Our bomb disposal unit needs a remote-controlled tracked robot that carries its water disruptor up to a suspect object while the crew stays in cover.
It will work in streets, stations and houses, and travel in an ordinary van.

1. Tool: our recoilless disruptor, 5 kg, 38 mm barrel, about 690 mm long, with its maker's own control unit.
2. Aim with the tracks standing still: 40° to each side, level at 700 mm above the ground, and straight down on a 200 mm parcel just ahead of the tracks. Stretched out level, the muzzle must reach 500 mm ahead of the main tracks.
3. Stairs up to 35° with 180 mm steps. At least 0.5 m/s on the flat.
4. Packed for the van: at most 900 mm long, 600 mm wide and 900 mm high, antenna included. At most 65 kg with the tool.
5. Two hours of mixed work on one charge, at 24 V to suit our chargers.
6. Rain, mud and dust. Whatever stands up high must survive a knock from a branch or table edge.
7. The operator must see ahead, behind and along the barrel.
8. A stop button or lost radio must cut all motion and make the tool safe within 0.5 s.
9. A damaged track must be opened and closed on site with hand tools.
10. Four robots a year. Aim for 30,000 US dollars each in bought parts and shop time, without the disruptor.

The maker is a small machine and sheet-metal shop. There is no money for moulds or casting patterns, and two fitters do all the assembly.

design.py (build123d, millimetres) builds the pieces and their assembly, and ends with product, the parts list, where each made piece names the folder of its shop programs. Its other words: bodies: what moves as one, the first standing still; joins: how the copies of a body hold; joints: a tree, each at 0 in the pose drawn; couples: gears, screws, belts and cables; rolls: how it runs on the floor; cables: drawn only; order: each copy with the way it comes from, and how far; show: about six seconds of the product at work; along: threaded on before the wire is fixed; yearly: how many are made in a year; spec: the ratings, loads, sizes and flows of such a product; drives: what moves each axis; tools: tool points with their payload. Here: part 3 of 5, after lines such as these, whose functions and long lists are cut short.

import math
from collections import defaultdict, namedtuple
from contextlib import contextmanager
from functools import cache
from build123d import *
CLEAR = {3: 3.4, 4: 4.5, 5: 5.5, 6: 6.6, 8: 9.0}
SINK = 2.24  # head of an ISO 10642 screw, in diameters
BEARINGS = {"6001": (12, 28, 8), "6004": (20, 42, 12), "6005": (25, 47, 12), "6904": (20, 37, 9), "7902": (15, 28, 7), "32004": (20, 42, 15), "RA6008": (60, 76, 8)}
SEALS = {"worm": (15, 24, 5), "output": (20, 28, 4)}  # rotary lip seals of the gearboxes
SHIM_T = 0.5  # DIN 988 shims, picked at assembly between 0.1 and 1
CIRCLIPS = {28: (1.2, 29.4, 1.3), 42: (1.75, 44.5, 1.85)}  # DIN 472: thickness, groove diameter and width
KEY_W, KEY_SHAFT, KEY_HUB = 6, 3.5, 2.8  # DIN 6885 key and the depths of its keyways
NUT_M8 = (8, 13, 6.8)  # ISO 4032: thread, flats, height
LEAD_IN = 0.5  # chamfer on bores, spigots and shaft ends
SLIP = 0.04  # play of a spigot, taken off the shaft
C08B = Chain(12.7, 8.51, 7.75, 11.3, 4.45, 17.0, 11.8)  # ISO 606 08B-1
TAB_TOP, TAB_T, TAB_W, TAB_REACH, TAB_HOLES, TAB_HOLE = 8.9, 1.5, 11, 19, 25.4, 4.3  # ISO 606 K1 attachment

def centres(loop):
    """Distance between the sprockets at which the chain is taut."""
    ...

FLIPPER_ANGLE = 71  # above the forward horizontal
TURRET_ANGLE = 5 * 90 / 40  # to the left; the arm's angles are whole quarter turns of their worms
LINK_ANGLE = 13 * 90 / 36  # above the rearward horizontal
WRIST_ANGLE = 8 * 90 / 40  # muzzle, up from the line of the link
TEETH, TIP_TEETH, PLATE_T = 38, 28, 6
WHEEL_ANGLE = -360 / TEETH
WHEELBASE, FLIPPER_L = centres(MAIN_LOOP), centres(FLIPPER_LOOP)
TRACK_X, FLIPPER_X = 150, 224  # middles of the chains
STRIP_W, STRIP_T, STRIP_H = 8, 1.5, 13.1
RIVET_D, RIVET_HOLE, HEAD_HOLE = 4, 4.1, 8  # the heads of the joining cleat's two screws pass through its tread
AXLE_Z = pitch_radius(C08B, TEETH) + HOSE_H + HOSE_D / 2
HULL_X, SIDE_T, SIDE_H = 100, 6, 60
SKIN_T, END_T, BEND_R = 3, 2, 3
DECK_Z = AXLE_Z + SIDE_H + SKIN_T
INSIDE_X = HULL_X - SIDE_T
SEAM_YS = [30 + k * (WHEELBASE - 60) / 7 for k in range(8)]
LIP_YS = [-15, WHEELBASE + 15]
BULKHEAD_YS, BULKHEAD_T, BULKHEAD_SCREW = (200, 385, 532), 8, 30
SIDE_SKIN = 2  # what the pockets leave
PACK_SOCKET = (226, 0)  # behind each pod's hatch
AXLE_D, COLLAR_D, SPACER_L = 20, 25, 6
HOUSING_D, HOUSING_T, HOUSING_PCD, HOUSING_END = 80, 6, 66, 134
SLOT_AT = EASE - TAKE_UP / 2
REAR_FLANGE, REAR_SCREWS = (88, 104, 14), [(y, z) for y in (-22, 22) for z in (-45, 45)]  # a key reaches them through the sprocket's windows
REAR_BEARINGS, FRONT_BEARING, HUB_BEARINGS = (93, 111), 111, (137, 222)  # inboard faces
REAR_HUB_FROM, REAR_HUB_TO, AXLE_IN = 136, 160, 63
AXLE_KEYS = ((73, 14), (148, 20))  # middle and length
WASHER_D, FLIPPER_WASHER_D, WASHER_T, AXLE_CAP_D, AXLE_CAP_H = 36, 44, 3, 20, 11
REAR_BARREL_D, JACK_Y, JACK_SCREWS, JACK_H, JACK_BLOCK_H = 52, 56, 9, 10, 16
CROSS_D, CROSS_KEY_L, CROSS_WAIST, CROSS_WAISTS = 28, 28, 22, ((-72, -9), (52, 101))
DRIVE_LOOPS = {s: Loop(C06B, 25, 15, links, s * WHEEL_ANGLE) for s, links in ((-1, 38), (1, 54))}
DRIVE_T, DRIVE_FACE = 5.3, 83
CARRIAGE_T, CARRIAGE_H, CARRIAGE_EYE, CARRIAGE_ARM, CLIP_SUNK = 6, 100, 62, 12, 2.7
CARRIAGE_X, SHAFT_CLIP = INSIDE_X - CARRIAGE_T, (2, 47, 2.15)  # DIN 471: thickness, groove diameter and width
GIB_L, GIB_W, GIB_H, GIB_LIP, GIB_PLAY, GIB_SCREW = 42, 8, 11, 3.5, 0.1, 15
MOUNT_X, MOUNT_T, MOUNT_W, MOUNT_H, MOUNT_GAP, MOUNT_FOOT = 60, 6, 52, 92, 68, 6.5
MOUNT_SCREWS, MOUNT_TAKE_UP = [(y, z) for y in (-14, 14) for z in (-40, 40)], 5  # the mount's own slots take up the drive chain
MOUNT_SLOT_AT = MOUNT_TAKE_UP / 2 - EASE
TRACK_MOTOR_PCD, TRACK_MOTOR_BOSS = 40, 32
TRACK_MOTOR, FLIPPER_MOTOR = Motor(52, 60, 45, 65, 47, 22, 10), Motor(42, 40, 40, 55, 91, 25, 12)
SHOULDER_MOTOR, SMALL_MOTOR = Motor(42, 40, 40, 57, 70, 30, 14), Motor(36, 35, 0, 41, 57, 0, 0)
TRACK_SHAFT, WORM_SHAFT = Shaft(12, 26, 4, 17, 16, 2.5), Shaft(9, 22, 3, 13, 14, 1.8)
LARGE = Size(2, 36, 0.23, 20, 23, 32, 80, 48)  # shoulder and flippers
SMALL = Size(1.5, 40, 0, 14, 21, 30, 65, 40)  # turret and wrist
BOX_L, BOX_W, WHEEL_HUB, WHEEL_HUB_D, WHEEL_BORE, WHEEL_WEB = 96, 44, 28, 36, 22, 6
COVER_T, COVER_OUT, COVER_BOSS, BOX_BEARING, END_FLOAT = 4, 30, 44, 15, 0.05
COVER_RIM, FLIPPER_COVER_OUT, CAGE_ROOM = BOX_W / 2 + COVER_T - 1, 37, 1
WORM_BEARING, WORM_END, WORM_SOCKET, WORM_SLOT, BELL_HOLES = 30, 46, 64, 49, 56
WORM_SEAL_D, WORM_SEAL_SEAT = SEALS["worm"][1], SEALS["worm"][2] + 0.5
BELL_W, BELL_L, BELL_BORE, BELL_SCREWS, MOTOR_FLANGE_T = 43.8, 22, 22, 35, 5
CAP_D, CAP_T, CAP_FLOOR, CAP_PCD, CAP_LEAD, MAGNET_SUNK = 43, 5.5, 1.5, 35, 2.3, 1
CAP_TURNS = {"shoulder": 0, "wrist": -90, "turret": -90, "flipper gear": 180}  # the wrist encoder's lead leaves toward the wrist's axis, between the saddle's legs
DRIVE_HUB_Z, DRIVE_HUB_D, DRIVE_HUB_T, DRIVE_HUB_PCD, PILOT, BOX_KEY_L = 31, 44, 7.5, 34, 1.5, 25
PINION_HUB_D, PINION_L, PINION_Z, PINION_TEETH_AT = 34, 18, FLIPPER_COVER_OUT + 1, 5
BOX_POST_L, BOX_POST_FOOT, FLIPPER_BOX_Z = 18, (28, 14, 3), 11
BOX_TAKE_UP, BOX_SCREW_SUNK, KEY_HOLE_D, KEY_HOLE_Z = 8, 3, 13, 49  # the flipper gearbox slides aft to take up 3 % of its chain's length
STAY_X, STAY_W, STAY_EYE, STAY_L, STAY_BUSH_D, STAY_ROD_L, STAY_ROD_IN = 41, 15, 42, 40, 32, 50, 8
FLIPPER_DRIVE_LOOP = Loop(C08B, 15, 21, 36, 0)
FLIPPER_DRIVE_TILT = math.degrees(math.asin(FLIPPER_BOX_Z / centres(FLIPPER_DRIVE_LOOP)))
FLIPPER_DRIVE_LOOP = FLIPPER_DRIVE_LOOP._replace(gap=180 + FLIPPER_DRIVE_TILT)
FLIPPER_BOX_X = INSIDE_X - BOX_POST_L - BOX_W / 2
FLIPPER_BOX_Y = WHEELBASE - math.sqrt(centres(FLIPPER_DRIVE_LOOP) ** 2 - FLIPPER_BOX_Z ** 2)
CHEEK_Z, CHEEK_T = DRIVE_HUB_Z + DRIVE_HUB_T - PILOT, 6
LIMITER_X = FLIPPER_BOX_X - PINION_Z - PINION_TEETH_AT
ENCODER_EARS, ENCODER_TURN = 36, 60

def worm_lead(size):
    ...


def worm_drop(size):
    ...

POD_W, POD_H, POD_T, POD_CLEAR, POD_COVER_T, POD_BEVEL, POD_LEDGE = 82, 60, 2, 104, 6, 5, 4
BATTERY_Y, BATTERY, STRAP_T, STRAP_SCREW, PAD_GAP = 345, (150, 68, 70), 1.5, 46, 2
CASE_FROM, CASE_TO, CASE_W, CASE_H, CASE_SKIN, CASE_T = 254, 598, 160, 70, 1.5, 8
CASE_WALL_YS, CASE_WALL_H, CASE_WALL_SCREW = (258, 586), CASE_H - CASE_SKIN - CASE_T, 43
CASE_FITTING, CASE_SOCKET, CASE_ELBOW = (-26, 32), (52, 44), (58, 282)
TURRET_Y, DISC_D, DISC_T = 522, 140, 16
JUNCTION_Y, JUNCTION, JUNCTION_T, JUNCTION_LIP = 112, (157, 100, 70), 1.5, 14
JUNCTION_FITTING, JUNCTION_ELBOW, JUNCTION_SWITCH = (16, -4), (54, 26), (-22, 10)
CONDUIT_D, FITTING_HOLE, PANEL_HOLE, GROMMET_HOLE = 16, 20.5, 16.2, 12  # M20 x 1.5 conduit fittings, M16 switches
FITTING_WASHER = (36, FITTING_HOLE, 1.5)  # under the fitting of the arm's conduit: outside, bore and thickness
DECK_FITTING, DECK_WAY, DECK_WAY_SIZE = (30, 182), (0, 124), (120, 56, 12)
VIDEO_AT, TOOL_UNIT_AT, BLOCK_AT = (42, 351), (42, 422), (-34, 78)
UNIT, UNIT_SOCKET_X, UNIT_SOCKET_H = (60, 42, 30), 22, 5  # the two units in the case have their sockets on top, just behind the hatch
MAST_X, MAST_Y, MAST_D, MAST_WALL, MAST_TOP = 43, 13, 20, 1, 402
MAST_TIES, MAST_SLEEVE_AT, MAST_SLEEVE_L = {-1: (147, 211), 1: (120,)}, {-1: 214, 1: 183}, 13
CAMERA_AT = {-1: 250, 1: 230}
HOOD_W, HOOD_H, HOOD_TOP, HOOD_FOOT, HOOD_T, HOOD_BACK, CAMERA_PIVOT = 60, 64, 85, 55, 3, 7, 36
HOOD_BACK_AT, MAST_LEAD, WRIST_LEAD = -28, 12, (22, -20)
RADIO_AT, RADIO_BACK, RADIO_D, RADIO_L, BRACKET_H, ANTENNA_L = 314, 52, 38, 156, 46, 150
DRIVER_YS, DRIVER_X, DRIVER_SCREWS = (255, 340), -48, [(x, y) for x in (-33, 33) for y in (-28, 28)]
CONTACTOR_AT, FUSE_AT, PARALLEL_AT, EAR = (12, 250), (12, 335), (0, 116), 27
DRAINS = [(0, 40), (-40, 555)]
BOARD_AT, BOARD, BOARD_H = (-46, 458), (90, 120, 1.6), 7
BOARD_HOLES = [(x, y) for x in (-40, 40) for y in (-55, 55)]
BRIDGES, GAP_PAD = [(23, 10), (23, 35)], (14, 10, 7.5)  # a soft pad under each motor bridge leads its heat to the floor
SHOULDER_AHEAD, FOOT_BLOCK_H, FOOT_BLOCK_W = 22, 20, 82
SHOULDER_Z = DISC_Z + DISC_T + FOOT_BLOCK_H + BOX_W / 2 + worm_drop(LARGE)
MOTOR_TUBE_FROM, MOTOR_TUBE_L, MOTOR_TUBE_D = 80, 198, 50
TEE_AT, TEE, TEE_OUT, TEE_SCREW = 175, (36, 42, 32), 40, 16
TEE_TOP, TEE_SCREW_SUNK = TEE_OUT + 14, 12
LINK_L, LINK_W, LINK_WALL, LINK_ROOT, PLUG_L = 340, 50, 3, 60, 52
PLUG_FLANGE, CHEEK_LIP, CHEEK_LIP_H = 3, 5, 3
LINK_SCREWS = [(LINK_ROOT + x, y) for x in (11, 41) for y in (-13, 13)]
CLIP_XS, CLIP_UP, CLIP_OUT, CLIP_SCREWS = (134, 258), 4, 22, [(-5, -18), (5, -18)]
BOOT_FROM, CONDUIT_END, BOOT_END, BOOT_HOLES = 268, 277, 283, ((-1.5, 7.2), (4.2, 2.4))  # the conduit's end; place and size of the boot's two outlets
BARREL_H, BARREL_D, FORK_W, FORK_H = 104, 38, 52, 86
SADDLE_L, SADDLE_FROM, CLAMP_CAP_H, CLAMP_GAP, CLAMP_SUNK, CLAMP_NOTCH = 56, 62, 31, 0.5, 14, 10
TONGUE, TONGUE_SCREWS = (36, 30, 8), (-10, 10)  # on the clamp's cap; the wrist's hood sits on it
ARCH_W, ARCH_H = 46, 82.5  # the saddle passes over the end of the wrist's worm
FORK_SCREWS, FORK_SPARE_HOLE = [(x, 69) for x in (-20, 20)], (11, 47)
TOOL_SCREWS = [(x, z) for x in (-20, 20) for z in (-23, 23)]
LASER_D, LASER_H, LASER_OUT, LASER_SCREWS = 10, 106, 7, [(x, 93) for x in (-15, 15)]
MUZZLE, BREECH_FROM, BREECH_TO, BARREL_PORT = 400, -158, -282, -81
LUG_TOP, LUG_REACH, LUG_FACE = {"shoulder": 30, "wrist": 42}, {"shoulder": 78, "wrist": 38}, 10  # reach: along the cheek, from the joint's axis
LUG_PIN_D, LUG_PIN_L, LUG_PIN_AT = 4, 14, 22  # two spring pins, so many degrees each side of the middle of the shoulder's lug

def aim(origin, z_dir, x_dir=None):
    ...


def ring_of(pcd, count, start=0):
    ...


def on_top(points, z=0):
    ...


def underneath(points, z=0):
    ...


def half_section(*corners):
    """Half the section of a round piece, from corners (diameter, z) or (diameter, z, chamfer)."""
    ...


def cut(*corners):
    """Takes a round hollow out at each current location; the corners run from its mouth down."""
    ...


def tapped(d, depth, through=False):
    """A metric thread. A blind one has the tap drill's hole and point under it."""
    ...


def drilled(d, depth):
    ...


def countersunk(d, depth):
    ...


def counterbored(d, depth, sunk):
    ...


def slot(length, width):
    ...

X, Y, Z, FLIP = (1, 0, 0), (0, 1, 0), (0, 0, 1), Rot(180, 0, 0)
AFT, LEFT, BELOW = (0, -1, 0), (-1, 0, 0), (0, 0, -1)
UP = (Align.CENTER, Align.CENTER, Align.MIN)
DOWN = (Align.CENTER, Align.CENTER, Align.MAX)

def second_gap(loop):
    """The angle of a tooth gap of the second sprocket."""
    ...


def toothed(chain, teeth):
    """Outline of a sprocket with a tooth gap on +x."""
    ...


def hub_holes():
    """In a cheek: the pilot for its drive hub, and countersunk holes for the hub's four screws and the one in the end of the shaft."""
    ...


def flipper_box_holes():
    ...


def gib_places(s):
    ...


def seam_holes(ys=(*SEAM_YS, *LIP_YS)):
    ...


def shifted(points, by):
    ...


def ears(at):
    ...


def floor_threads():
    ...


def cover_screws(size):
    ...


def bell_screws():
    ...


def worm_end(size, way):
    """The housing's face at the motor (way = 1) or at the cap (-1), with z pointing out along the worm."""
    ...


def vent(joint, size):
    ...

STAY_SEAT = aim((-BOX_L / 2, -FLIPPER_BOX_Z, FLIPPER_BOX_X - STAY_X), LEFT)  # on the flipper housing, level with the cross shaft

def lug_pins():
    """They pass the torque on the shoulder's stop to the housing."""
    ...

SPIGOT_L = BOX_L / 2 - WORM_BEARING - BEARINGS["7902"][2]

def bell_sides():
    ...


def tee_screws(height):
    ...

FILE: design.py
def make_conduit_tee():
    """In the motor tube's coordinates."""
    length, width, _ = TEE
    with BuildPart() as part:
        with BuildSketch(Plane.XY.offset(TEE_AT)) as outline:
            with Locations((0, TEE_TOP)):
                Rectangle(width, TEE_TOP - 16, align=(Align.CENTER, Align.MAX))
            fillet(outline.vertices().group_by(Axis.Y)[-1], 2)
            Circle(MOTOR_TUBE_D / 2, mode=Mode.SUBTRACT)
        extrude(amount=length / 2, both=True)
        with Locations((0, TEE_OUT, TEE_AT + length / 2)):
            tapped(20, length, through=True)
        with Locations(aim((0, TEE_OUT, TEE_AT), (0, 1, 0))):
            drilled(10, TEE_OUT - 16)
        with Locations(*tee_screws(TEE_TOP)):
            counterbored(3, TEE_TOP - 16, TEE_SCREW_SUNK)
    return part.part


def make_shoulder_cheek():
    """z = 0 is its inner face; the pad reaches in to the link, whose plug butts on the lip."""
    pad, end, root = CHEEK_Z - LINK_W / 2, LINK_ROOT + PLUG_L, LINK_ROOT - PLUG_FLANGE
    with BuildPart() as part:
        with BuildSketch() as outline:
            Circle(LINK_W / 2)
            Rectangle(end, LINK_W, align=(Align.MIN, Align.CENTER))
            fillet(outline.vertices().group_by(Axis.X)[-1], 6)
        extrude(amount=CHEEK_T)
        extrude(outline.sketch, amount=-pad)
        with Locations((root - CHEEK_LIP, 0)):
            Box(2 * end, 2 * LINK_W, pad, align=(Align.MAX, Align.CENTER, Align.MAX), mode=Mode.SUBTRACT)
            Box(CHEEK_LIP, LINK_W, pad + CHEEK_LIP_H, align=(Align.MIN, Align.CENTER, Align.MAX))
        hub_holes()
        with Locations(*on_top(LINK_SCREWS, CHEEK_T)):
            countersunk(5, CHEEK_T + pad)
    return part.part


def make_link_plug():
    with BuildPart() as part:
        with BuildSketch(Plane.YZ.offset(LINK_ROOT)):
            RectangleRounded(BELL_W, BELL_W, 3)
        extrude(amount=PLUG_L)
        with BuildSketch(Plane.YZ.offset(LINK_ROOT)):
            RectangleRounded(LINK_W - 0.6, LINK_W - 0.6, LINK_WALL)
        extrude(amount=-PLUG_FLANGE)
        with BuildSketch(Plane.YZ.offset(LINK_ROOT)):
            RectangleRounded(BELL_W - 8, 14, 6.5)
            RectangleRounded(14, BELL_W - 8, 6.5)
        extrude(amount=PLUG_L, mode=Mode.SUBTRACT)
        with Locations(*on_top(LINK_SCREWS, BELL_W / 2), *underneath(LINK_SCREWS, -BELL_W / 2)):
            tapped(5, 10.5)
    return part.part


LINK_END = LINK_L - BOX_L / 2


def link_end_screws():
    return [Rot(a, 0, 0) * Pos(LINK_L - BELL_HOLES, 0, LINK_W / 2) for a in range(0, 360, 90)]


def make_link():
    """Along x from the shoulder's axis; +z is the robot's left."""
    with BuildPart() as part:
        with BuildSketch(Plane.YZ.offset(LINK_ROOT)):
            RectangleRounded(LINK_W, LINK_W, LINK_WALL)
            Rectangle(LINK_W - 2 * LINK_WALL, LINK_W - 2 * LINK_WALL, mode=Mode.SUBTRACT)
        extrude(amount=LINK_END - LINK_ROOT)
        with Locations(*on_top(LINK_SCREWS, LINK_W / 2), *underneath(LINK_SCREWS, -LINK_W / 2), *link_end_screws()):
            drilled(CLEAR[5], LINK_WALL)
        with Locations(*on_top([p for x in CLIP_XS for p in shifted(CLIP_SCREWS, (x, CLIP_UP))], LINK_W / 2)):
            tapped(3, LINK_WALL, through=True)
        with Locations((CLIP_XS[0], CLIP_UP, LINK_W / 2)):
            drilled(8.5, LINK_WALL)  # the wrist motor's lead
    return part.part


def make_conduit_clip():
    """Stands on z = 0; the conduit runs along x."""
    with BuildPart() as part:
        with BuildSketch(Plane.YZ) as outline:
            Polygon((-26, 0), (11.5, 0), (11.5, CLIP_OUT + 11.5), (-11.5, CLIP_OUT + 11.5), (-11.5, 5), (-26, 5), align=None)
            fillet(outline.vertices().group_by(Axis.Y)[-1], 10)
            with Locations((0, CLIP_OUT)):
                Circle(CONDUIT_D / 2 + 0.5, mode=Mode.SUBTRACT)
        extrude(amount=9, both=True)
        with Locations(*on_top(CLIP_SCREWS, 5)):
            drilled(CLEAR[3], 5)
        with Locations(*underneath([(0, 0)])):
            drilled(8.5, CLIP_OUT - 2)
    return part.part


def make_wrist_cheek():
    with BuildPart() as part:
        with BuildSketch() as outline:
            Circle(FORK_W / 2)
            Rectangle(FORK_W, FORK_H, align=(Align.CENTER, Align.MIN))
            fillet(outline.vertices().group_by(Axis.Y)[-1], 3)
        extrude(amount=CHEEK_T)
        hub_holes()
        with Locations(*on_top(FORK_SCREWS, CHEEK_T)):
            countersunk(4, CHEEK_T)
        with Locations((*FORK_SPARE_HOLE, CHEEK_T)):
            drilled(CLEAR[4], CHEEK_T)
    return part.part


def barrel_bed():
    with Locations(aim((SADDLE_L / 2, BARREL_H, 0), (1, 0, 0))):
        drilled(BARREL_D, SADDLE_L)


def make_tool_saddle():
    """In the fork's coordinates: x toward the muzzle, y up from the wrist's axis."""
    with BuildPart() as part:
        with Locations((0, SADDLE_FROM)):
            Box(SADDLE_L, BARREL_H - CLAMP_GAP - SADDLE_FROM, 2 * CHEEK_Z, align=(Align.CENTER, Align.MIN, Align.CENTER))
        barrel_bed()
        with BuildSketch(Plane.YZ):
            RectangleRounded(2 * ARCH_H, ARCH_W, 12)
        extrude(amount=SADDLE_L / 2, both=True, mode=Mode.SUBTRACT)
        with Locations(*tool_screws(CLAMP_CAP_H + CLAMP_GAP)):
            tapped(5, 13.5)
        with Locations(*on_top(FORK_SCREWS, CHEEK_Z), *underneath(FORK_SCREWS, -CHEEK_Z)):
            tapped(4, 10)
        with Locations(*underneath(LASER_SCREWS, -CHEEK_Z)):
            tapped(3, 7.5)
    return part.part


def tool_screws(sunk):
    return [aim((x, BARREL_H + CLAMP_CAP_H - sunk, z), Y) for x, z in TOOL_SCREWS]


def tongue_screws(z):
    return [Pos(x, BARREL_H + CLAMP_CAP_H + TONGUE[2] / 2, z) for x in TONGUE_SCREWS]


def make_tool_cap():
    top = BARREL_H + CLAMP_CAP_H
    with BuildPart() as part:
        with BuildSketch(Plane.YZ) as outline:
            with Locations((top, 0)):
                Rectangle(CLAMP_CAP_H - CLAMP_GAP, 2 * CHEEK_Z - 2, align=(Align.MAX, Align.CENTER))
            chamfer(outline.vertices().group_by(Axis.X)[-1], 8)
        extrude(amount=SADDLE_L / 2, both=True)
        barrel_bed()
        with BuildSketch(Plane((0, top, 0), x_dir=X, z_dir=Y)):
            RectangleRounded(*TONGUE[:2], 3)
        extrude(amount=TONGUE[2])
        with BuildSketch(Plane((0, top, 0), x_dir=X, z_dir=Y)):
            for x, z in TOOL_SCREWS:  # the heads lie in notches that are open to the cap's ends
                with Locations((math.copysign(SADDLE_L / 2, x), z)):
                    SlotCenterToCenter(SADDLE_L - 2 * abs(x), CLAMP_NOTCH)
        extrude(amount=-CLAMP_SUNK, mode=Mode.SUBTRACT)
        with Locations(*tool_screws(CLAMP_SUNK)):
            drilled(CLEAR[5], CLAMP_CAP_H - CLAMP_SUNK)
        with Locations(*tongue_screws(TONGUE[1] / 2)):
            tapped(3, 6.5)
    return part.part


def make_laser_holder():
    """In the fork's coordinates, with z = 0 on the saddle's side."""
    with BuildPart() as part:
        with BuildSketch(Plane.YZ) as outline:
            Polygon((FORK_H + 1, 0), (FORK_H + 1, -6), (LASER_H - 8, -6), (LASER_H - 8, -2 * LASER_OUT), (LASER_H + 9, -2 * LASER_OUT), (LASER_H + 9, 0), align=None)
            fillet([v for v in outline.vertices() if v.X > LASER_H and v.Y < -1], 5)
            with Locations((LASER_H, -LASER_OUT)):
                Circle(LASER_D / 2, mode=Mode.SUBTRACT)
        extrude(amount=20, both=True)
        with Locations(*underneath(LASER_SCREWS, -6)):
            drilled(CLEAR[3], 6)
        with Locations(aim((0, LASER_H + 9, -LASER_OUT), (0, 1, 0))):
            tapped(3, 6, through=True)
    return part.part


def make_controller_board():
    with BuildPart() as part:
        Box(*BOARD, align=UP)
        with Locations(*on_top(BOARD_HOLES, BOARD[2])):
            drilled(3.2, BOARD[2])
    return part.part


# ---- Bought parts
def hexagon(flats, z0, z1, mode=Mode.ADD):
    corners = [(x, y, z0) for x, y in ring_of(flats / math.cos(math.pi / 6), 6)]
    extrude(Face(Wire.make_polygon(corners)), amount=z1 - z0, dir=(0, 0, 1), mode=mode)


def make_round(*corners):
    with BuildPart() as part:
        revolve(half_section(*corners), Axis.Z)
    return part.part


def make_screw(standard, d, length):
    tip = [(d, -length, 0.1 * d), (0, -length)]
    with BuildPart() as part:
        if standard == "ISO4762":
            head = {3: 5.5, 4: 7, 5: 8.5, 6: 10, 8: 13}[d]
            revolve(half_section((0, d), (head, d, 0.1 * d), (head, 0), (d, 0), *tip), Axis.Z)
            hexagon({3: 2.5, 4: 3, 5: 4, 6: 5, 8: 6}[d], 0.45 * d, d, Mode.SUBTRACT)
        elif standard == "ISO7380":
            head, top = {3: 5.7, 4: 7.6, 5: 9.5, 6: 10.5}[d], 0.55 * d
            revolve(half_section((0, top), (0.5 * head, top), (0.85 * head, 0.55 * top), (head, 0.15 * top), (head, 0), (d, 0), *tip), Axis.Z)
            hexagon({3: 2, 4: 2.5, 5: 3, 6: 4}[d], 0.2 * d, top, Mode.SUBTRACT)
        elif standard == "ISO10642":
            revolve(half_section((0, 0), (SINK * d, 0), (d, (1 - SINK) * d / 2), *tip), Axis.Z)
            hexagon({4: 2.5, 5: 3, 6: 4}[d], -0.44 * d, 0, Mode.SUBTRACT)
        elif standard == "ISO4026":
            revolve(half_section((0, 0), (d, 0), *tip), Axis.Z)
            hexagon(d / 2, -0.39 * d, 0, Mode.SUBTRACT)
        elif standard == "ISO4017":
            revolve(half_section((0, 0), (d, 0), *tip), Axis.Z)
            hexagon({4: 7, 6: 10}[d], 0, {4: 2.8, 6: 4}[d])
        else:  # pan head tapping screw
            revolve(half_section((0, 2.2), (5.6, 2.2, 0.8), (5.6, 0), (d, 0), (d, -length, 1), (0, -length)), Axis.Z)
            with Locations(Pos(0, 0, 2.2), Pos(0, 0, 2.2) * Rot(0, 0, 90)):
                Box(3, 0.7, 1.4, align=DOWN, mode=Mode.SUBTRACT)
    return part.part


def make_nut(d, flats, height, collar=0):
    with BuildPart() as part:
        hexagon(flats, 0, height)
        if collar:
            Cylinder(0.47 * flats, height + collar, align=UP)
        Cylinder(d / 2, height + collar, align=UP, mode=Mode.SUBTRACT)
    return part.part


def make_rivet():
    grip = STRIP_H + STRIP_T - TAB_TOP + TAB_T
    return make_round((0, 1.5), (5, 1.3), (8, 0.5), (8, 0), (RIVET_D, 0), (RIVET_D, -grip), (5.6, -grip), (4.3, -grip - RIVET_D), (0, -grip - RIVET_D))


def make_inner_ring(name):
    d, outside, width = BEARINGS[name]
    race = d + 0.32 * (outside - d)
    return make_round((d, 0), (race, 0), (race, width), (d, width))


def make_outer_ring(name):
    d, outside, width = BEARINGS[name]
    race = d + 0.32 * (outside - d) + 0.5
    return make_round((race, 0), (outside, 0, 0.3), (outside, width, 0.3), (race, width))


def make_thrust_ring(name, outer):
    """A ring of a ball or crossed roller bearing that takes thrust."""
    d, outside, width = BEARINGS[name]
    race, gap = d + 0.32 * (outside - d), 0.05 * outer
    balls = [(race + 0.5 * outer, 2 - gap), (outside - 4 + 2 * gap, 2 - gap), (outside - 4 + 2 * gap, width - 2 + gap), (race + 0.5 * outer, width - 2 + gap)]
    back = [(outside, width, 0.3), (outside, 0, 0.3)] if outer else [(d, width), (d, 0)]
    return make_round((balls[0][0], 0), *balls, (balls[0][0], width), *back)


def make_taper_ring(outer):
    """A ring of the taper roller bearing, with the cone's back on z = 0."""
    d, outside, width = BEARINGS["32004"]
    if outer:
        return make_round((39.5, 3), (outside, 3, 0.3), (outside, width, 0.6), (33.5, width))
    return make_round((d, 0), (32, 0), (32, 3), (39.4, 3), (33.9, width - 1), (27, width - 1), (27, width), (d, width))


def make_vent_plug():
    """Its M6 thread points to -z."""
    with BuildPart() as part:
        revolve(half_section((2, -6), (6, -6, 0.6), (6, 0), (9, 0), (9, 3.5), (12, 3.5), (12, 8, 1.5), (0, 8), (0, 6), (2, 6)), Axis.Z)
        hexagon(10, 0, 3)
        Cylinder(1, 12, mode=Mode.SUBTRACT)
    return part.part


def make_seal(d, outside, width):
    return make_round((d + 3, 0), (outside, 0, 0.5), (outside, width, 0.5), (outside - 3.5, width), (outside - 3.5, 0.3 * width), (d + 4, 0.3 * width), (d + 4, 0.95 * width), (d + 2.5, 0.95 * width), (d, 0.72 * width))


def make_circlip(bore):
    thickness, groove, _ = CIRCLIPS[bore]
    with BuildPart() as part:
        with BuildSketch():
            Circle(groove / 2)
            with Locations((0.6, 0)):
                Circle(0.44 * bore, mode=Mode.SUBTRACT)
            Rectangle(bore, 0.25 * bore, align=(Align.MIN, Align.CENTER), mode=Mode.SUBTRACT)
        extrude(amount=thickness)
    return part.part


def make_carriage_circlip():
    thickness, groove, _ = SHAFT_CLIP
    with BuildPart() as part:
        with BuildSketch():
            with Locations((-1, 0)):
                Circle(groove / 2 + 4)
            Circle(groove / 2, mode=Mode.SUBTRACT)
            Rectangle(groove, 4, align=(Align.MIN, Align.CENTER), mode=Mode.SUBTRACT)
        extrude(amount=thickness)
    return part.part


def make_key(width, height, length):
    with BuildPart() as part:
        extrude(slot(length, width), amount=height)
    return part.part


def make_pod_post():
    length = POD_W - POD_T
    with BuildPart() as part:
        hexagon(8, 0, length)
        Cylinder(2, POD_T + SIDE_T, align=DOWN)
        with Locations((0, 0, length)):
            drilled(4, 12)
    return part.part


def make_grommet(wall, bore):
    return make_round((bore, 2), (16, 2, 0.8), (16, 0), (GROMMET_HOLE, 0), (GROMMET_HOLE, -wall), (16, -wall), (16, -wall - 2, 0.8), (bore, -wall - 2))


def make_drain_valve():
    """Its thin lip lies on z = 0; the slit in its nose lets water out and none in."""
    return make_round((7, 0.6), (15, 0.6, 0.4), (15, 0), (GROMMET_HOLE, 0), (GROMMET_HOLE, -SKIN_T), (15, -SKIN_T), (9, -SKIN_T - 3), (0, -SKIN_T - 3), (0, -SKIN_T - 2), (7, -SKIN_T - 1))


def make_ring(d, bore, length):
    return make_round((bore, 0), (d, 0), (d, length), (bore, length))


def make_edge_grommet():
    width, length, radius = DECK_WAY_SIZE
    with BuildPart() as part:
        for z, depth, lip in ((1.5, 1.5, 3), (0, SKIN_T, 0), (-SKIN_T, 1.5, 3)):
            with BuildSketch(Plane.XY.offset(z)):
                RectangleRounded(width + 2 * lip, length + 2 * lip, radius + lip)
                RectangleRounded(width - 3, length - 3, radius - 1.5, mode=Mode.SUBTRACT)
            extrude(amount=-depth)
    return part.part


def make_foam(length, width, thickness):
    """As thick as it is before it is squeezed."""
    with BuildPart() as part:
        Box(length, width, thickness, align=UP)
    return part.part


def make_mast_plug():
    bore = MAST_D - 2 * MAST_WALL + 0.08
    return make_round((0, 2), (MAST_D, 2, 0.8), (MAST_D, 0), (bore, 0), (bore, -11, 1), (14, -11), (14, 0), (0, 0))


# Gear motors: the mounting face lies on z = 0, the shaft points to +z
def make_gearhead(motor):
    square = motor != TRACK_MOTOR
    with BuildPart() as part:
        Cylinder(motor.d / 2, motor.gear, align=DOWN)
        Cylinder((BELL_BORE if square else TRACK_MOTOR_BOSS) / 2 - SLIP / 2, 2, align=UP)
        if square:
            with BuildSketch():
                RectangleRounded(BELL_W, BELL_W, 3)
                with Locations(*bell_screws()):
                    Circle(CLEAR[3] / 2, mode=Mode.SUBTRACT)
            extrude(amount=-MOTOR_FLANGE_T)
        else:
            with Locations(*ring_of(TRACK_MOTOR_PCD, 4, 45)):
                drilled(4, 8)
        with Locations((0, 0, 2)):
            drilled((WORM_SHAFT if square else TRACK_SHAFT).d + 0.1, 12)
    return part.part


def make_motor_can(motor):
    front, back = -motor.gear, -motor.gear - motor.can
    return make_round((0, front), (motor.can_d, front), (motor.can_d, back, 1), (0, back))


def make_motor_brake(motor):
    front = -motor.gear - motor.can
    return make_round((0, front), (motor.brake_d - 2, front), (motor.brake_d - 2, front - 5), (motor.brake_d, front - 5), (motor.brake_d, front - motor.brake, 1), (0, front - motor.brake))


def motor_length(motor):
    return motor.gear + motor.can + motor.brake + motor.encoder


def make_motor_encoder(motor):
    back = -motor_length(motor)
    return make_round((0, back + motor.encoder), (28, back + motor.encoder), (28, back, 1), (0, back))


def make_motor_shaft(shaft):
    """With its key on +x."""
    with BuildPart() as part:
        revolve(half_section((0, -10), (shaft.d - 0.02, -10), (shaft.d - 0.02, shaft.length, LEAD_IN), (0, shaft.length)), Axis.Z)
        extrude(Plane((shaft.d / 2 - shaft.depth, 0, shaft.key_at), x_dir=Z, z_dir=X) * slot(shaft.key_l, shaft.key), amount=shaft.key)
    return part.part


def make_limiter_hub():
    """Friction faces, disc spring and adjusting nut; the sprocket runs between the faces on z = 0."""
    half = PLATE_T / 2
    with BuildPart() as part:
        revolve(half_section((CROSS_D, -18), (44, -18), (44, -half - 7), (70, -half - 7), (70, -half), (44, -half), (44, half), (70, half), (70, half + 6), (67, half + 7), (50, half + 9), (50, 18, 1), (CROSS_D, 18)), Axis.Z)
        Box(CROSS_D / 2 + 3.3, 8, 36, align=(Align.MIN, Align.CENTER, Align.CENTER), mode=Mode.SUBTRACT)
        with Locations(aim((0, 22, -14), (0, 1, 0))):
            drilled(5, 10)
    return part.part


def make_limiter_sprocket():
    with BuildPart() as part:
        extrude(toothed(C08B, FLIPPER_DRIVE_LOOP.teeth2), amount=PLATE_T / 2, both=True)
        Cylinder(22, PLATE_T, mode=Mode.SUBTRACT)
    return part.part


def make_shaft_encoder_case():
    with BuildPart() as part:
        with BuildSketch():
            Circle(28)
            SlotCenterToCenter(2 * ENCODER_EARS, 10)
            with Locations((-ENCODER_EARS, 0), (ENCODER_EARS, 0)):
                Circle(CLEAR[3] / 2, mode=Mode.SUBTRACT)
        extrude(amount=3)
        Cylinder(28, 12, align=UP)
        Cylinder(18.1, 12, align=UP, mode=Mode.SUBTRACT)
    return part.part


def make_shaft_encoder_rotor():
    return make_round((CROSS_D, 0.5), (36, 0.5), (36, 12), (40, 12.2), (40, 16), (CROSS_D, 16))


def make_battery():
    with BuildPart() as part:
        Box(*BATTERY, align=UP)
        fillet(part.edges(), 4)
    return part.part


def make_motor_driver():
    with BuildPart() as part:
        with BuildSketch():
            RectangleRounded(74, 66, 3)
            with Locations(*DRIVER_SCREWS):
                Circle(CLEAR[3] / 2, mode=Mode.SUBTRACT)
        extrude(amount=3)
        Box(56, 62, 12, align=UP)
        with Locations((0, -24), (0, 24)):
            Box(48, 12, 24, align=UP)  # terminals
        with Locations(*[(x, 0) for x in (-18, 0, 18)]):
            Cylinder(6, 26, align=UP)
    return part.part


def make_eared_box(width, length, height):
    with BuildPart() as part:
        with BuildSketch():
            SlotCenterToCenter(2 * EAR, 10, rotation=90)
            with Locations(*ears((0, 0))):
                Circle(CLEAR[3] / 2, mode=Mode.SUBTRACT)
        extrude(amount=3)
        Box(width, length, height, align=UP)
        fillet(part.edges().group_by(Axis.Z)[-1], 2)
    return part.part


def make_case_unit(sockets):
    with BuildPart() as part:
        add(make_eared_box(*UNIT))
        with Locations(*[(UNIT_SOCKET_X, y, UNIT[2]) for y in sockets]):
            Cylinder(3.2, UNIT_SOCKET_H, align=UP)
    return part.part


FITTING_H = 30


def make_conduit_fitting():
    """Its M20 x 1.5 thread points to -z."""
    height, flange = FITTING_H, 26
    with BuildPart() as part:
        revolve(half_section((CONDUIT_D + 0.4, -9), (20, -9), (20, 0), (flange, 0), (flange, 3), (25, 4), (25, 0.6 * height), (22, 0.65 * height), (22, height, 1), (CONDUIT_D + 0.4, height)), Axis.Z)
        hexagon(25, 4, 10)
        Cylinder(CONDUIT_D / 2 + 0.2, 2 * height, mode=Mode.SUBTRACT)
    return part.part


def make_pack_socket():
    """Its M20 x 1.5 thread points to -z."""
    return make_round((0, -12), (20, -12), (20, 0), (26, 0), (26, 3), (20, 3), (20, 14, 1), (0, 14))


def make_pack_plug():
    return make_round((0, 14), (20, 14), (20, 4), (25, 4, 1), (25, 18, 1), (20, 18), (20, 32), (12, 38), (0, 38))


def make_arming_key():
    with BuildPart() as part:
        revolve(half_section((0, -26), (14, -26), (14, -10), (16, -10), (16, 0), (19, 0), (19, 3, 1), (0, 3)), Axis.Z)
        with Locations((0, 0, 3)):
            Box(1.5, 7, 6, align=DOWN, mode=Mode.SUBTRACT)  # the key is out: safe
    return part.part


LINE_PLUG_L = 36


def make_line_plug(bore, d):
    half = LINE_PLUG_L / 2
    return make_round((bore, -half), (d - 4, -half), (d - 2, -half + 6), (d - 2, -4), (d, -4), (d, 4), (d - 2, 4), (d - 2, half - 6), (d - 4, half), (bore, half))


def make_conduit_boot():
    """Shrunk onto the conduit and its leads; its glue fills the gaps between them."""
    mouth, length = CONDUIT_END - BOOT_FROM, BOOT_END - BOOT_FROM
    with BuildPart() as part:
        revolve(half_section((CONDUIT_D + 0.2, 0), (22, 0, 1), (22, mouth + 2), (15, length), (0, length), (0, mouth + 0.2), (CONDUIT_D + 0.2, mouth + 0.2)), Axis.Z)
        for x, d in BOOT_HOLES:
            with Locations((x, 0, length)):
                drilled(d, length)
    return part.part


def make_mast_sleeve():
    rib, bore = MAST_SLEEVE_L / 2, 0.97 * MAST_D  # it is stretched onto the tube
    return make_round((bore, 0), *[c for z in (0, rib) for c in ((22, z), (26, z + 2), (26, z + rib - 2))], (22, MAST_SLEEVE_L), (bore, MAST_SLEEVE_L))


def make_cable_tie():
    with BuildPart() as part:
        Cylinder(MAST_D / 2 + 1, 2.5, align=UP)
        with Locations((0, MAST_D / 2 + 2)):
            Box(4.5, 4, 2.5, align=UP)
        Cylinder(MAST_D / 2, 2.5, align=UP, mode=Mode.SUBTRACT)
    return part.part


ELBOW_H, ELBOW_REACH = 18, 36


def make_elbow_fitting():
    """Its mouth points to +x."""
    with BuildPart() as part:
        Cylinder(10, 9, align=DOWN)
        Cylinder(13, ELBOW_H, align=UP)
        with Locations((0, 0, ELBOW_H)):
            Sphere(12.5)
        with Locations(aim((0, 0, ELBOW_H), (1, 0, 0))):
            Cylinder(12, ELBOW_REACH, align=UP)
        with Locations(aim((ELBOW_REACH - 16, 0, ELBOW_H), (1, 0, 0))):
            Cylinder(13.5, 14, align=UP)
        with Locations(aim((ELBOW_REACH, 0, ELBOW_H), (1, 0, 0))):
            drilled(CONDUIT_D + 0.4, ELBOW_REACH + 4)
        with Locations((0, 0, ELBOW_H)):
            drilled(15, ELBOW_H + 9)
    return part.part

def make_charge_socket():
    return make_round((0, -16), (13, -16), (13, -CASE_T), (16, -CASE_T), (16, 0), (20, 0), (20, 3), (15, 3), (15, 12, 1), (0, 12))


def make_main_switch():
    with BuildPart() as part:
        with Locations((0, 0, -JUNCTION_T)):
            Box(28, 18, 26, align=DOWN)
        revolve(half_section((0, -JUNCTION_T), (12, -JUNCTION_T), (12, 5), (4, 5), (4, 10), (0, 10)), Axis.Z)
    return part.part


def make_switch_boot():
    return make_round((12, 0), (18, 0), (18, 4), (15, 5), (13, 13, 1.5), (0, 13), (0, 11), (6, 11), (6, 6), (12, 6))


def make_stop_button():
    return make_round((0, -30), (14, -30), (14, -10), (16, -10), (16, 0), (22, 0), (22, 9), (12, 9), (12, 14), (30, 14), (30, 22, 3), (0, 22))


def make_reset_button():
    return make_round((0, -22), (14, -22), (14, -10), (16, -10), (16, 0), (19, 0), (19, 3, 1), (13, 3), (13, 2), (0, 2))


def make_camera():
    """Looks along +y; its trunnions lie along x."""
    with BuildPart() as part:
        Box(38, 26, 38)
        fillet(part.edges().filter_by(Axis.Y), 4)
        with Locations(aim((0, 0, 0), (1, 0, 0))):
            Cylinder(5, HOOD_W - 2 * HOOD_T)
        with Locations(aim((0, 13, 0), (0, 1, 0))):
            Cylinder(9, 16, align=UP)
        with Locations(aim((0, 29, 0), (0, 1, 0))):
            cut((14, 0), (11, -2))
        with Locations(*[aim((s * (HOOD_W / 2 - HOOD_T), 0, 0), (s, 0, 0)) for s in (-1, 1)]):
            drilled(3, 9)
    return part.part


def make_radio():
    return make_round((0, 0), (RADIO_D, 0, 1), (RADIO_D, RADIO_L, 3), (16, RADIO_L), (16, RADIO_L + 10), (0, RADIO_L + 10))


def make_antenna():
    return make_round((16, 0), (22, 0), (22, 22), (19, 24), (13, 22 + ANTENNA_L, 2), (0, 22 + ANTENNA_L), (0, 11), (16, 11))


def make_tool():
    """Only the outside of the bought tool: the muzzle points to +z, y is up."""
    middle, length = (BREECH_FROM + BREECH_TO) / 2, BREECH_FROM - BREECH_TO
    with BuildPart() as part:
        revolve(half_section((0, MUZZLE), (24, MUZZLE), (34, MUZZLE - 26), (34, MUZZLE - 32), (39, MUZZLE - 34), (39, MUZZLE - 42), (37, MUZZLE - 42), (37, MUZZLE - 44), (39, MUZZLE - 44),
                             (39, MUZZLE - 108), (47, MUZZLE - 142), (47, MUZZLE - 178), (45, MUZZLE - 178), (45, MUZZLE - 180), (47, MUZZLE - 180), (47, MUZZLE - 196, 2),
                             (BARREL_D, MUZZLE - 196), (BARREL_D, BREECH_FROM), (0, BREECH_FROM)), Axis.Z)
        with BuildSketch(Plane.XY.offset(BREECH_TO)) as outline:
            with Locations((0, 25)):
                Rectangle(40, 72, align=(Align.CENTER, Align.MAX))
            chamfer(outline.vertices().group_by(Axis.Y)[0], 10)
        extrude(amount=length)
        with Locations((0, 25, middle + 6)):
            Box(40, 14, length - 60, mode=Mode.SUBTRACT)
        with Locations(Rot(0, 0, 10) * aim((BARREL_D / 2, 0, BARREL_PORT), X), *[Rot(0, 0, a) * aim((19.5, 0, MUZZLE - 38), X) for a in range(0, 360, 30)]):
            drilled(4, 2)
    return part.part


def make_tool_trim():
    middle, length = (BREECH_FROM + BREECH_TO) / 2, BREECH_FROM - BREECH_TO
    with BuildPart() as part:
        with BuildSketch(Plane.XY.offset(BREECH_TO - 4)) as outline:
            with Locations((0, 25)):
                Rectangle(42, 72, align=(Align.CENTER, Align.MAX))
            chamfer(outline.vertices().group_by(Axis.Y)[0], 11)
        extrude(amount=4)
        with BuildSketch(Plane.XY.offset(BREECH_FROM)):
            add(outline.sketch_local)
            Circle(BARREL_D / 2 + 0.5, mode=Mode.SUBTRACT)
        extrude(amount=4)
        with Locations(*[(s * 20.5, -12, middle) for s in (-1, 1)]):
            Box(1, 2.5, length)
        with Locations(*[(s * 21.5, -8, middle + 8) for s in (-1, 1)]):
            Box(3, 17, 68)
        with Locations(*[aim((s * 23, -6, middle + 8 + z), (s, 0, 0)) for s in (-1, 1) for z in (-27, 27)]):
            drilled(6, 1.5)
        with Locations(*underneath([(x, y) for x in (-14, 14) for y in (18, -4, -30)], BREECH_TO - 4)):
            drilled(6, 1.5)  # the end plate's screws
        with Locations((0, -12, BREECH_TO - 4)):
            Box(42, 1, 2, mode=Mode.SUBTRACT)
    return part.part


# ---- Layout: where each copy lies, what it moves with, and how it is put in
# Screws in metal are set with threadlocker, and the worm gearboxes are filled with fluid gear grease
# Liquid gasket closes the gearboxes' covers and the seams of hull, case and junction box
PLACES, BODIES, JOINS, COUPLES, STEPS = defaultdict(list), {"hull": []}, [], [], [[]]
SIDES = {-1: "left", 1: "right"}


def point(frame, *at):
    return [round(v, 4) for v in (frame * Pos(*at)).position]


def heading(frame, way):
    return [round(v, 6) + 0.0 for v in ((frame * Pos(*way)).position - frame.position).normalized()]


def copy_of(piece, place, body):
    PLACES[piece].append(place)
    name = f"{piece}-{len(PLACES[piece])}"
    BODIES.setdefault(body, []).append(name)
    return name


def step(names, frame, way=Z, travel=60, **more):
    STEPS[-1].append({"put": names, "from": heading(frame, way), "travel": travel, **more} if STEPS[-1] else {"put": names})


def fit(piece, place, body="hull", way=Z, travel=60, **joins):
    """One copy, which comes from a way in its own coordinates. Further words name joins: press=the other copy."""
    name = copy_of(piece, place, body)
    step([name], place, way, travel)
    JOINS.extend([name, other, kind] for kind, other in joins.items())
    return name


def fit_all(piece, places, body="hull", way=Z, travel=45):
    ways = defaultdict(list)
    for place in places:
        ways[tuple(round(v, 4) for v in heading(place, way))].append((copy_of(piece, place, body), place))
    for copies in ways.values():
        step([name for name, _ in copies], copies[0][1], way, travel)
    return [name for copies in ways.values() for name, _ in copies]


def fit_unit(parts, way=Z, travel=60):
    """The parts (piece, place, body) of one bought unit."""
    names = [copy_of(*part) for part in parts]
    step(names, parts[0][1], way, travel)
    return names


def wind(piece, place, body="hull", how="wound"):
    name = copy_of(piece, place, body)
    STEPS[-1].append({"put": [name], "in_place": how})
    return name


def screw_on(piece, place, body, lead, travel, **joins):
    """A copy that is screwed down its own z."""
    name = copy_of(piece, place, body)
    step([name], place, Z, travel, lead=lead, at=point(place, 0, 0, 0))
    JOINS.extend([name, other, kind] for kind, other in joins.items())
    return name


@contextmanager
def group(name, frame, way=Z, travel=150, wound=False):
    """What is fitted inside is built on the bench first."""
    STEPS.append([])
    yield
    steps = STEPS.pop()
    first = not STEPS[-1]
    STEPS[-1].append({"group": name, "steps": steps})
    STEPS[-1].append({"put": ["@" + name], **({} if first else {"in_place": "wound"} if wound else {"from": heading(frame, way), "travel": travel})})


def within(frame, places):
    return [frame * place for place in places]


def up(z):
    return Pos(0, 0, z)


def bearing(name, place, inner, outer, way=Z, travel=60, shaft=None, housing=None):
    """Its rings move with the bodies inner and outer, and are pressed onto the shaft or into the housing named."""
    rings = fit_unit([(f"Inner ring {name}", place, inner), (f"Outer ring {name}", place, outer)], way, travel)
    JOINS.extend([ring, seat, "press"] for ring, seat in zip(rings, (shaft, housing)) if seat)


def key(piece, shaft, at, floor, body):
    return fit(piece, shaft * aim((floor, 0, at), X, Z), body, travel=12)


def end_bolt(place, body, washer="Axle washer"):
    fit(washer, place, body, travel=20)
    fit("Cap screw M8x16", place * up(WASHER_T), body, travel=25)


def gear_motor(kind, place, shaft, fixed, turning, travel):
    motor = MOTORS[kind]
    parts = [(f"{kind} {part}", place, fixed) for part, length in (("gearhead", motor.gear), ("motor", motor.can), ("brake", motor.brake), ("encoder", motor.encoder)) if length]
    names = fit_unit([*parts, (f"{kind} motor shaft", shaft, turning)], BELOW, travel)
    return [names[0], names[-1]]


MOTORS = {"Track": TRACK_MOTOR, "Flipper": FLIPPER_MOTOR, "Shoulder": SHOULDER_MOTOR, "Small": SMALL_MOTOR}
DRIVEN_BY, JOINTS = {}, []


def hinge(name, on, frame, **more):
    """A joint about a frame's z; it moves the body of the same name."""
    JOINTS.append({"name": name, "type": "hinge", "on": on, "moves": name, "at": point(frame, 0, 0, 0), "axis": heading(frame, Z), **more})


def worm_cap(joint, box, size):
    return box * worm_end(size, -1) * Rot(0, 0, CAP_TURNS[joint])


def worm_box(joint, housing, box, size, motor, fixed, angle, output="Output shaft", covers=(None, None), plugged=True):
    """A whole gearbox with its motor; the output stands at an angle and moves with the body named by joint."""
    kind, worm_body = "Large" if size == LARGE else "Small", f"{joint} worm"
    race, shim, room = ("32004", "Cup shim", CAGE_ROOM) if output == "Pinion shaft" else ("6904", "Shim 26x37", 0)
    shaft, faces, back = box * Rot(0, 0, angle), (box, box * FLIP), BOX_BEARING + BEARINGS[race][2] + END_FLOAT
    worm = box * aim((0, -worm_drop(size), 0), X, Y) * Rot(0, 0, -size.teeth * (angle + 90))
    case = fit(housing, box, fixed)
    with group(f"{joint} wheel", box, travel=70):
        axle = fit(output, shaft, joint)
        key("Key 6x6x25", shaft, 0, WHEEL_BORE / 2 - KEY_SHAFT, joint)
        wheel = fit(f"{kind} worm wheel", shaft, joint, travel=80, press=axle)
        fit("Spacer ring", box * up(WHEEL_HUB / 2), joint)
        for face in faces:
            bearing(race, face * up(BOX_BEARING), joint, fixed, shaft=axle)
    for k, face in enumerate(faces):
        with group(f"{joint} cover {k + 1}", face):
            cover = fit(covers[k] or f"{kind} cover", face, fixed)
            fit("Seal 20x28x4", face * up(back + SHIM_T + room + SEALS["output"][2]) * FLIP, fixed, press=cover)
            fit(shim, face * up(back), fixed, BELOW)
        fit_all("Button screw M3x8", within(face, on_top(cover_screws(size), COVER_RIM)), fixed)
        for pin in within(face, on_top(lug_pins(), LUG_TOP[joint] - LUG_PIN_L)) if covers[k] == "Shoulder stop cover" else ():
            fit("Lug pin", pin, fixed, press=case)
    screw = screw_on("Large worm" if size == LARGE else "Worm", worm, worm_body, worm_lead(size), 120)
    for end in (worm, worm * FLIP):  # face to face; the outer rings slide in the bore, and the shim takes out the end play
        bearing("7902", end * up(WORM_BEARING), worm_body, fixed, shaft=screw)
    fit("Encoder magnet", worm * FLIP * up(WORM_END - MAGNET_SUNK), worm_body, glue=screw)
    cap, bell = worm_cap(joint, box, size), box * worm_end(size, 1)
    fit("Shim 20x28", cap * up(-SPIGOT_L), fixed)
    # A lip seal behind each of the worm's bearings keeps the grease from encoder and motor
    with group(f"{joint} cap", cap):
        lid = fit("Worm cap", cap, fixed)
        fit("Joint encoder", cap * up(CAP_T - CAP_FLOOR) * FLIP, fixed, glue=lid)
        fit("Lead bush", cap * aim((0, BELL_BORE / 2 + 0.5, CAP_LEAD), Y), fixed, travel=15, glue=lid)
        fit("Seal 15x24x5", cap * up(SHIM_T - SPIGOT_L + WORM_SEAL_SEAT) * FLIP, fixed, press=lid)
    fit_all("Cap screw M3x10", within(cap, on_top(ring_of(CAP_PCD, 4, 45), CAP_T)), fixed)
    with group(f"{joint} bell", bell):
        flange = fit("Motor bell", bell, fixed)
        fit("Seal 15x24x5", bell * up(WORM_SEAL_SEAT - SPIGOT_L) * FLIP, fixed, press=flange)
    DRIVEN_BY[joint] = gear_motor(motor, bell * up(BELL_L) * FLIP, worm * up(BOX_L / 2 + BELL_L) * FLIP, fixed, worm_body, 40)
    fit_all("Cap screw M3x35", within(bell, on_top(bell_screws(), BELL_L + MOTOR_FLANGE_T)), fixed)
    if plugged:
        fit_all("Set screw M5x8", within(bell, bell_sides()), fixed, travel=12)
    fit("Vent plug", box * vent(joint, size), fixed, travel=20)
    for face in (shaft, shaft * FLIP) if output == "Output shaft" else ():
        fit("Drive hub", face * up(DRIVE_HUB_Z), joint, travel=20)
    hinge(worm_body, fixed, worm)
    COUPLES.append({"follows": worm_body, "drive": joint, "ratio": -size.teeth, "between": [screw, wheel]})


def lay_cheek(piece, face, body):
    """Comes from the side, onto its drive hub."""
    fit(piece, face * up(CHEEK_Z), body)
    fit_all("Countersunk screw M5x12", within(face, on_top(ring_of(DRIVE_HUB_PCD, 4), CHEEK_Z + CHEEK_T)), body)
    fit("Countersunk screw M6x16", face * up(CHEEK_Z + CHEEK_T), body)


# Frames
DECK, FLOOR, AXLES = up(DECK_Z), up(AXLE_Z - SIDE_H), up(AXLE_Z)
FLIPPER_BOX = aim((FLIPPER_BOX_X, FLIPPER_BOX_Y, AXLE_Z + FLIPPER_BOX_Z), LEFT, AFT)
TURRET_BOX = DECK * aim((0, TURRET_Y, CASE_WALL_H - BOX_W / 2), Z, AFT)
TURRET = DECK * Pos(0, TURRET_Y) * Rot(0, 0, TURRET_ANGLE)
SHOULDER = TURRET * aim((0, SHOULDER_AHEAD, SHOULDER_Z), LEFT, AFT)
MOTOR_TUBE = SHOULDER * worm_end(LARGE, 1) * up(MOTOR_TUBE_FROM - BOX_L / 2)
LINK = SHOULDER * Rot(0, 0, LINK_ANGLE)
WRIST = LINK * Pos(LINK_L, worm_drop(SMALL)) * Rot(0, 180, 0)
FORK = WRIST * Rot(0, 0, WRIST_ANGLE)
WRIST_HOOD = FORK * aim((HOOD_BACK_AT, BARREL_H + CLAMP_CAP_H + HOOD_H / 2, 0), Y, Z)
JUNCTION_BOX = DECK * Pos(0, JUNCTION_Y)
JUNCTION_BLOCK = DECK * Pos(*BLOCK_AT)
JUNCTION_TOP = JUNCTION_BOX * up(JUNCTION[2])
ARM_FITTING = JUNCTION_TOP * Pos(*JUNCTION_FITTING, FITTING_WASHER[2])
JUNCTION_WALL = JUNCTION_BOX * aim((0, -JUNCTION[1] / 2, 0), AFT, X)
JUNCTION_FRONT = JUNCTION_BOX * aim((0, JUNCTION[1] / 2, 0), Y, LEFT)
CASE_WALL = DECK * aim((0, CASE_WALL_YS[0], 0), AFT, X)
CASE_ELBOW_PLACE = DECK * Pos(*CASE_ELBOW, CASE_H) * Rot(0, 0, -90)
JUNCTION_ELBOW_PLACE = JUNCTION_TOP * Pos(*JUNCTION_ELBOW) * Rot(0, 0, 90)
MASTS = {s: DECK * Pos(s * MAST_X, MAST_Y) for s in SIDES}
CLAMPS = {s: MASTS[s] * up(CAMERA_AT[s]) * Rot(0, 0, 90 + 90 * s) for s in SIDES}
CAMERA_PLUGS = {-1: DECK * aim((-50, 40, 146), Z), 1: DECK * aim((60, -11, 164), (0, -1, 1))}
BOOT = LINK * aim((BOOT_FROM, CLIP_UP, LINK_W / 2 + CLIP_OUT), X, Y)
WRIST_PLUG, TOOL_PLUG = LINK * aim((326, -58, -62), (1, 2, 0)), FORK * aim((-104, BARREL_H, 26), X)


def side(s, y=0):
    """x forward, z outward from the middle of the hull."""
    return aim((0, y, AXLE_Z), (s, 0, 0), Y)


def across(x, y=0):
    """x forward, y up, z to the right: the plane of a chain."""
    return aim((x, y, AXLE_Z), X, Y)


def rear_axle(s):
    return side(s) * Rot(0, 0, s * WHEEL_ANGLE)


def flipper(s):
    return side(s, WHEELBASE) * Rot(0, 0, s * FLIPPER_ANGLE)


def track_motor(s):
    return side(s, centres(DRIVE_LOOPS[s])) * up(MOUNT_X)


def lay_hull_side(s):
    name, out, front, axle = SIDES[s], side(s), side(s, WHEELBASE), rear_axle(s)
    track, rotor, width = f"{name} track", f"{name} motor", BEARINGS["6004"][2]
    fit(f"{name.title()} hull side", out * up(INSIDE_X))
    through_panel("Pack socket", out * Pos(*PACK_SOCKET, HULL_X), SIDE_SKIN)
    with group(f"{name} rear bearing", out):
        housing = fit("Rear housing", out)
        bearing("6004", out * up(REAR_BEARINGS[0]), track, "hull")
        fit("Axle spacer", out * up(REAR_BEARINGS[0] + width), track)
        bearing("6004", out * up(REAR_BEARINGS[1]), track, "hull")
        fit("Circlip 42", out * up(REAR_BEARINGS[1] + width))
        fit("Seal 25x42x7", out * up(HOUSING_END - 1) * FLIP, way=BELOW, press=housing)
        fit("Rear axle", axle, track, travel=90)
    with group(f"{name} front bearing", out):
        housing = fit("Front housing", front)
        fit("Seal 25x40x7", front * up(FRONT_BEARING + width + 8) * FLIP, press=housing)
        fit("Shim 37x47", front * up(FRONT_BEARING + width), way=BELOW)
        bearing("6005", front * up(FRONT_BEARING), "flippers", "hull", BELOW)
    fit_all("Cap screw M4x12", within(front, on_top(ring_of(HOUSING_PCD, 6, 30), HULL_X + HOUSING_T)))
    fit_all("Cap screw M5x12", within(out, on_top(shifted(REAR_SCREWS, (SLOT_AT, 0)), HULL_X + HOUSING_T)))
    jack = out * Pos(JACK_Y, 0, HULL_X)
    fit("Jack block", jack)
    fit_all("Cap screw M4x20", within(jack, on_top([(0, -JACK_SCREWS), (0, JACK_SCREWS)], JACK_BLOCK_H)))
    fit("Nut M6", jack * aim((6, 0, JACK_H), X, Y), travel=15)
    fit("Jack bolt M6x60", out * aim((REAR_BARREL_D / 2 + 60, 0, HULL_X + JACK_H), X, Y), travel=65)
    fit(f"{name.title()} carriage", out * up(CARRIAGE_X), way=BELOW)
    fit("Carriage circlip", out * up(CARRIAGE_X + CLIP_SUNK) * FLIP)
    for turn, at in zip((180, 0), gib_places(s)):
        gib = out * Pos(*at, INSIDE_X) * Rot(0, 0, turn) * FLIP
        fit("Gib", gib)
        fit_all("Cap screw M4x16", within(gib, on_top([(-GIB_SCREW, 0), (GIB_SCREW, 0)], GIB_H)))
    fit("Sprocket spacer", out * up(DRIVE_FACE), track, BELOW)
    key("Key 6x6x14", axle, AXLE_KEYS[0][0], AXLE_D / 2 - KEY_SHAFT, track)
    big = fit("Axle sprocket", axle * up(DRIVE_FACE), track, BELOW)
    end_bolt(axle * up(AXLE_IN) * FLIP, track)
    mount = track_motor(s)
    shaft = mount * Rot(0, 0, second_gap(DRIVE_LOOPS[s]))
    with group(f"{name} track motor", mount, BELOW):
        fit("Motor mount", mount)
        DRIVEN_BY[track] = gear_motor("Track", mount, shaft, "hull", rotor, 40)
        fit_all("Cap screw M4x12", within(mount, on_top(ring_of(TRACK_MOTOR_PCD, 4, 45), MOUNT_T)))
        small = fit("Motor sprocket", shaft * up(DRIVE_FACE - MOUNT_X), rotor)
        fit("Set screw M4x4", shaft * aim((0, 10, DRIVE_FACE - MOUNT_X - 11), Y), rotor, travel=15)
    fit_all("Cap screw M4x12", within(mount, underneath(shifted(MOUNT_SCREWS, (MOUNT_SLOT_AT, 0)), CARRIAGE_X - MOUNT_X - MOUNT_FOOT)))
    chain = wind(f"{name.title()} drive chain", out * up(DRIVE_FACE - DRIVE_T / 2))
    hinge(track, "hull", across(s * TRACK_X))
    hinge(rotor, "hull", across(s * DRIVE_FACE, centres(DRIVE_LOOPS[s])))
    COUPLES.append({"follows": rotor, "drive": track, "between": [small, big], "belt": chain})


def lay_hull():
    cross = flipper(1)
    with group("left side", side(-1)):
        lay_hull_side(-1)
        encoder = side(-1, WHEELBASE) * up(INSIDE_X) * Rot(0, 0, ENCODER_TURN) * FLIP
        _, rotor = fit_unit([("Shaft encoder", encoder, "hull"), ("Shaft encoder rotor", encoder, "flippers")])
        fit_all("Button screw M3x8", within(encoder, on_top([(-ENCODER_EARS, 0), (ENCODER_EARS, 0)], 3)))
    drive = aim((LIMITER_X, FLIPPER_BOX_Y, AXLE_Z + FLIPPER_BOX_Z), X, Y) * Rot(0, 0, -FLIPPER_DRIVE_TILT)
    with group("cross shaft", cross, travel=200):
        shaft = fit("Cross shaft", cross, "flippers")
        key("Key 8x7x28", cross, LIMITER_X, CROSS_D / 2 - 4, "flippers")
        _, big = fit_unit([("Torque limiter", cross * up(LIMITER_X), "flippers"),
                           ("Limiter sprocket", drive * Pos(centres(FLIPPER_DRIVE_LOOP), 0) * Rot(0, 0, second_gap(FLIPPER_DRIVE_LOOP)), "flippers")], travel=280)
        fit("Set screw M5x8", cross * aim((0, CROSS_D / 2 + 8, LIMITER_X - 14), Y), "flippers", travel=15)
    JOINS.append([rotor, shaft, "clamp"])
    with group("right side", side(1), travel=260):
        lay_hull_side(1)
        fit_all("Gearbox post", within(side(1), underneath(flipper_box_holes(), INSIDE_X)))
        with group("flipper gearbox", FLIPPER_BOX, travel=70):
            worm_box("flipper gear", "Flipper housing", FLIPPER_BOX, LARGE, "Flipper", "hull", 0, "Pinion shaft", ("Flipper cover", "Flipper cover"))
            small = fit("Flipper pinion", FLIPPER_BOX * up(PINION_Z), "flipper gear")
            end_bolt(FLIPPER_BOX * up(PINION_Z + PINION_L), "flipper gear")
            # To tension the chain, the gearbox's four screws are eased and the stay's nuts are turned, through the hull's front cover
            stay = across(STAY_X, WHEELBASE) * Rot(0, 0, 180)
            fit("Stay rod", FLIPPER_BOX * STAY_SEAT * up(STAY_ROD_L - STAY_ROD_IN))
            fit("Nut M8", FLIPPER_BOX * STAY_SEAT)  # locks the rod in the housing
            for k in (1, 0):
                fit("Nut M8", stay * aim((STAY_L + k * NUT_M8[2], 0, 0), X), way=BELOW)
            with group("chain stay", stay, LEFT, 30):
                eye = fit("Chain stay", stay)
                fit("Stay bush", stay * up(-STAY_W / 2), press=eye)
        fit_all("Button screw M5x30", within(side(1), on_top(flipper_box_holes(), HULL_X - BOX_SCREW_SUNK)))
    chain = wind("Flipper drive chain", drive)
    # The controller bars the quarter turn between straight back and straight down, where the robot's weight comes close to the torque limiter's setting
    hinge("flippers", "hull", across(0, WHEELBASE), range=[end - FLIPPER_ANGLE for end in (-90, 180)])
    hinge("flipper gear", "hull", FLIPPER_BOX)
    COUPLES.append({"follows": "flipper gear", "drive": "flippers", "between": [small, big], "belt": chain})
    fit_all("Bulkhead", [aim((0, y, AXLE_Z), AFT, X) for y in BULKHEAD_YS], way=Y, travel=130)
    fit_all("Countersunk screw M4x12", [side(s) * Pos(y, k * BULKHEAD_SCREW, HULL_X) for s in SIDES for y in BULKHEAD_YS for k in (-1, 1)])
    fit_all("End cover", [AXLES, AXLES * Pos(0, WHEELBASE) * Rot(0, 0, 180)], way=AFT, travel=70)
    with group("floor", FLOOR, BELOW, 60):
        floor = fit("Floor", FLOOR * up(-SKIN_T))
        for x, y in shifted(BOARD_HOLES, BOARD_AT):
            fit("Board standoff", FLOOR * Pos(x, y, -SKIN_T), way=BELOW, press=floor)
        fit_all("Motor driver", within(FLOOR, on_top([(DRIVER_X, y) for y in DRIVER_YS])))
        fit("Contactor", FLOOR * Pos(*CONTACTOR_AT))
        fit("Main fuse", FLOOR * Pos(*FUSE_AT))
        fit("Paralleling module", FLOOR * Pos(*PARALLEL_AT))
        fit_all("Drain valve", within(FLOOR, on_top(DRAINS)))
        fit_all("Button screw M3x6", within(FLOOR, on_top(floor_threads(), 3)))
        board = FLOOR * Pos(*BOARD_AT, BOARD_H)
        for at in shifted(BRIDGES, BOARD_AT):
            fit("Gap pad", FLOOR * Pos(*at), glue=floor)
        fit("Controller board", board)
        fit_all("Button screw M3x6", within(board, on_top(BOARD_HOLES, BOARD[2])))
    seam_screws(FLOOR * up(-SKIN_T), underneath)


def seam_screws(frame, facing):
    fit_all("Button screw M3x10", within(frame, facing(seam_holes(SEAM_YS))))
    fit_all("Button screw M3x12", within(frame, facing(seam_holes(LIP_YS))))
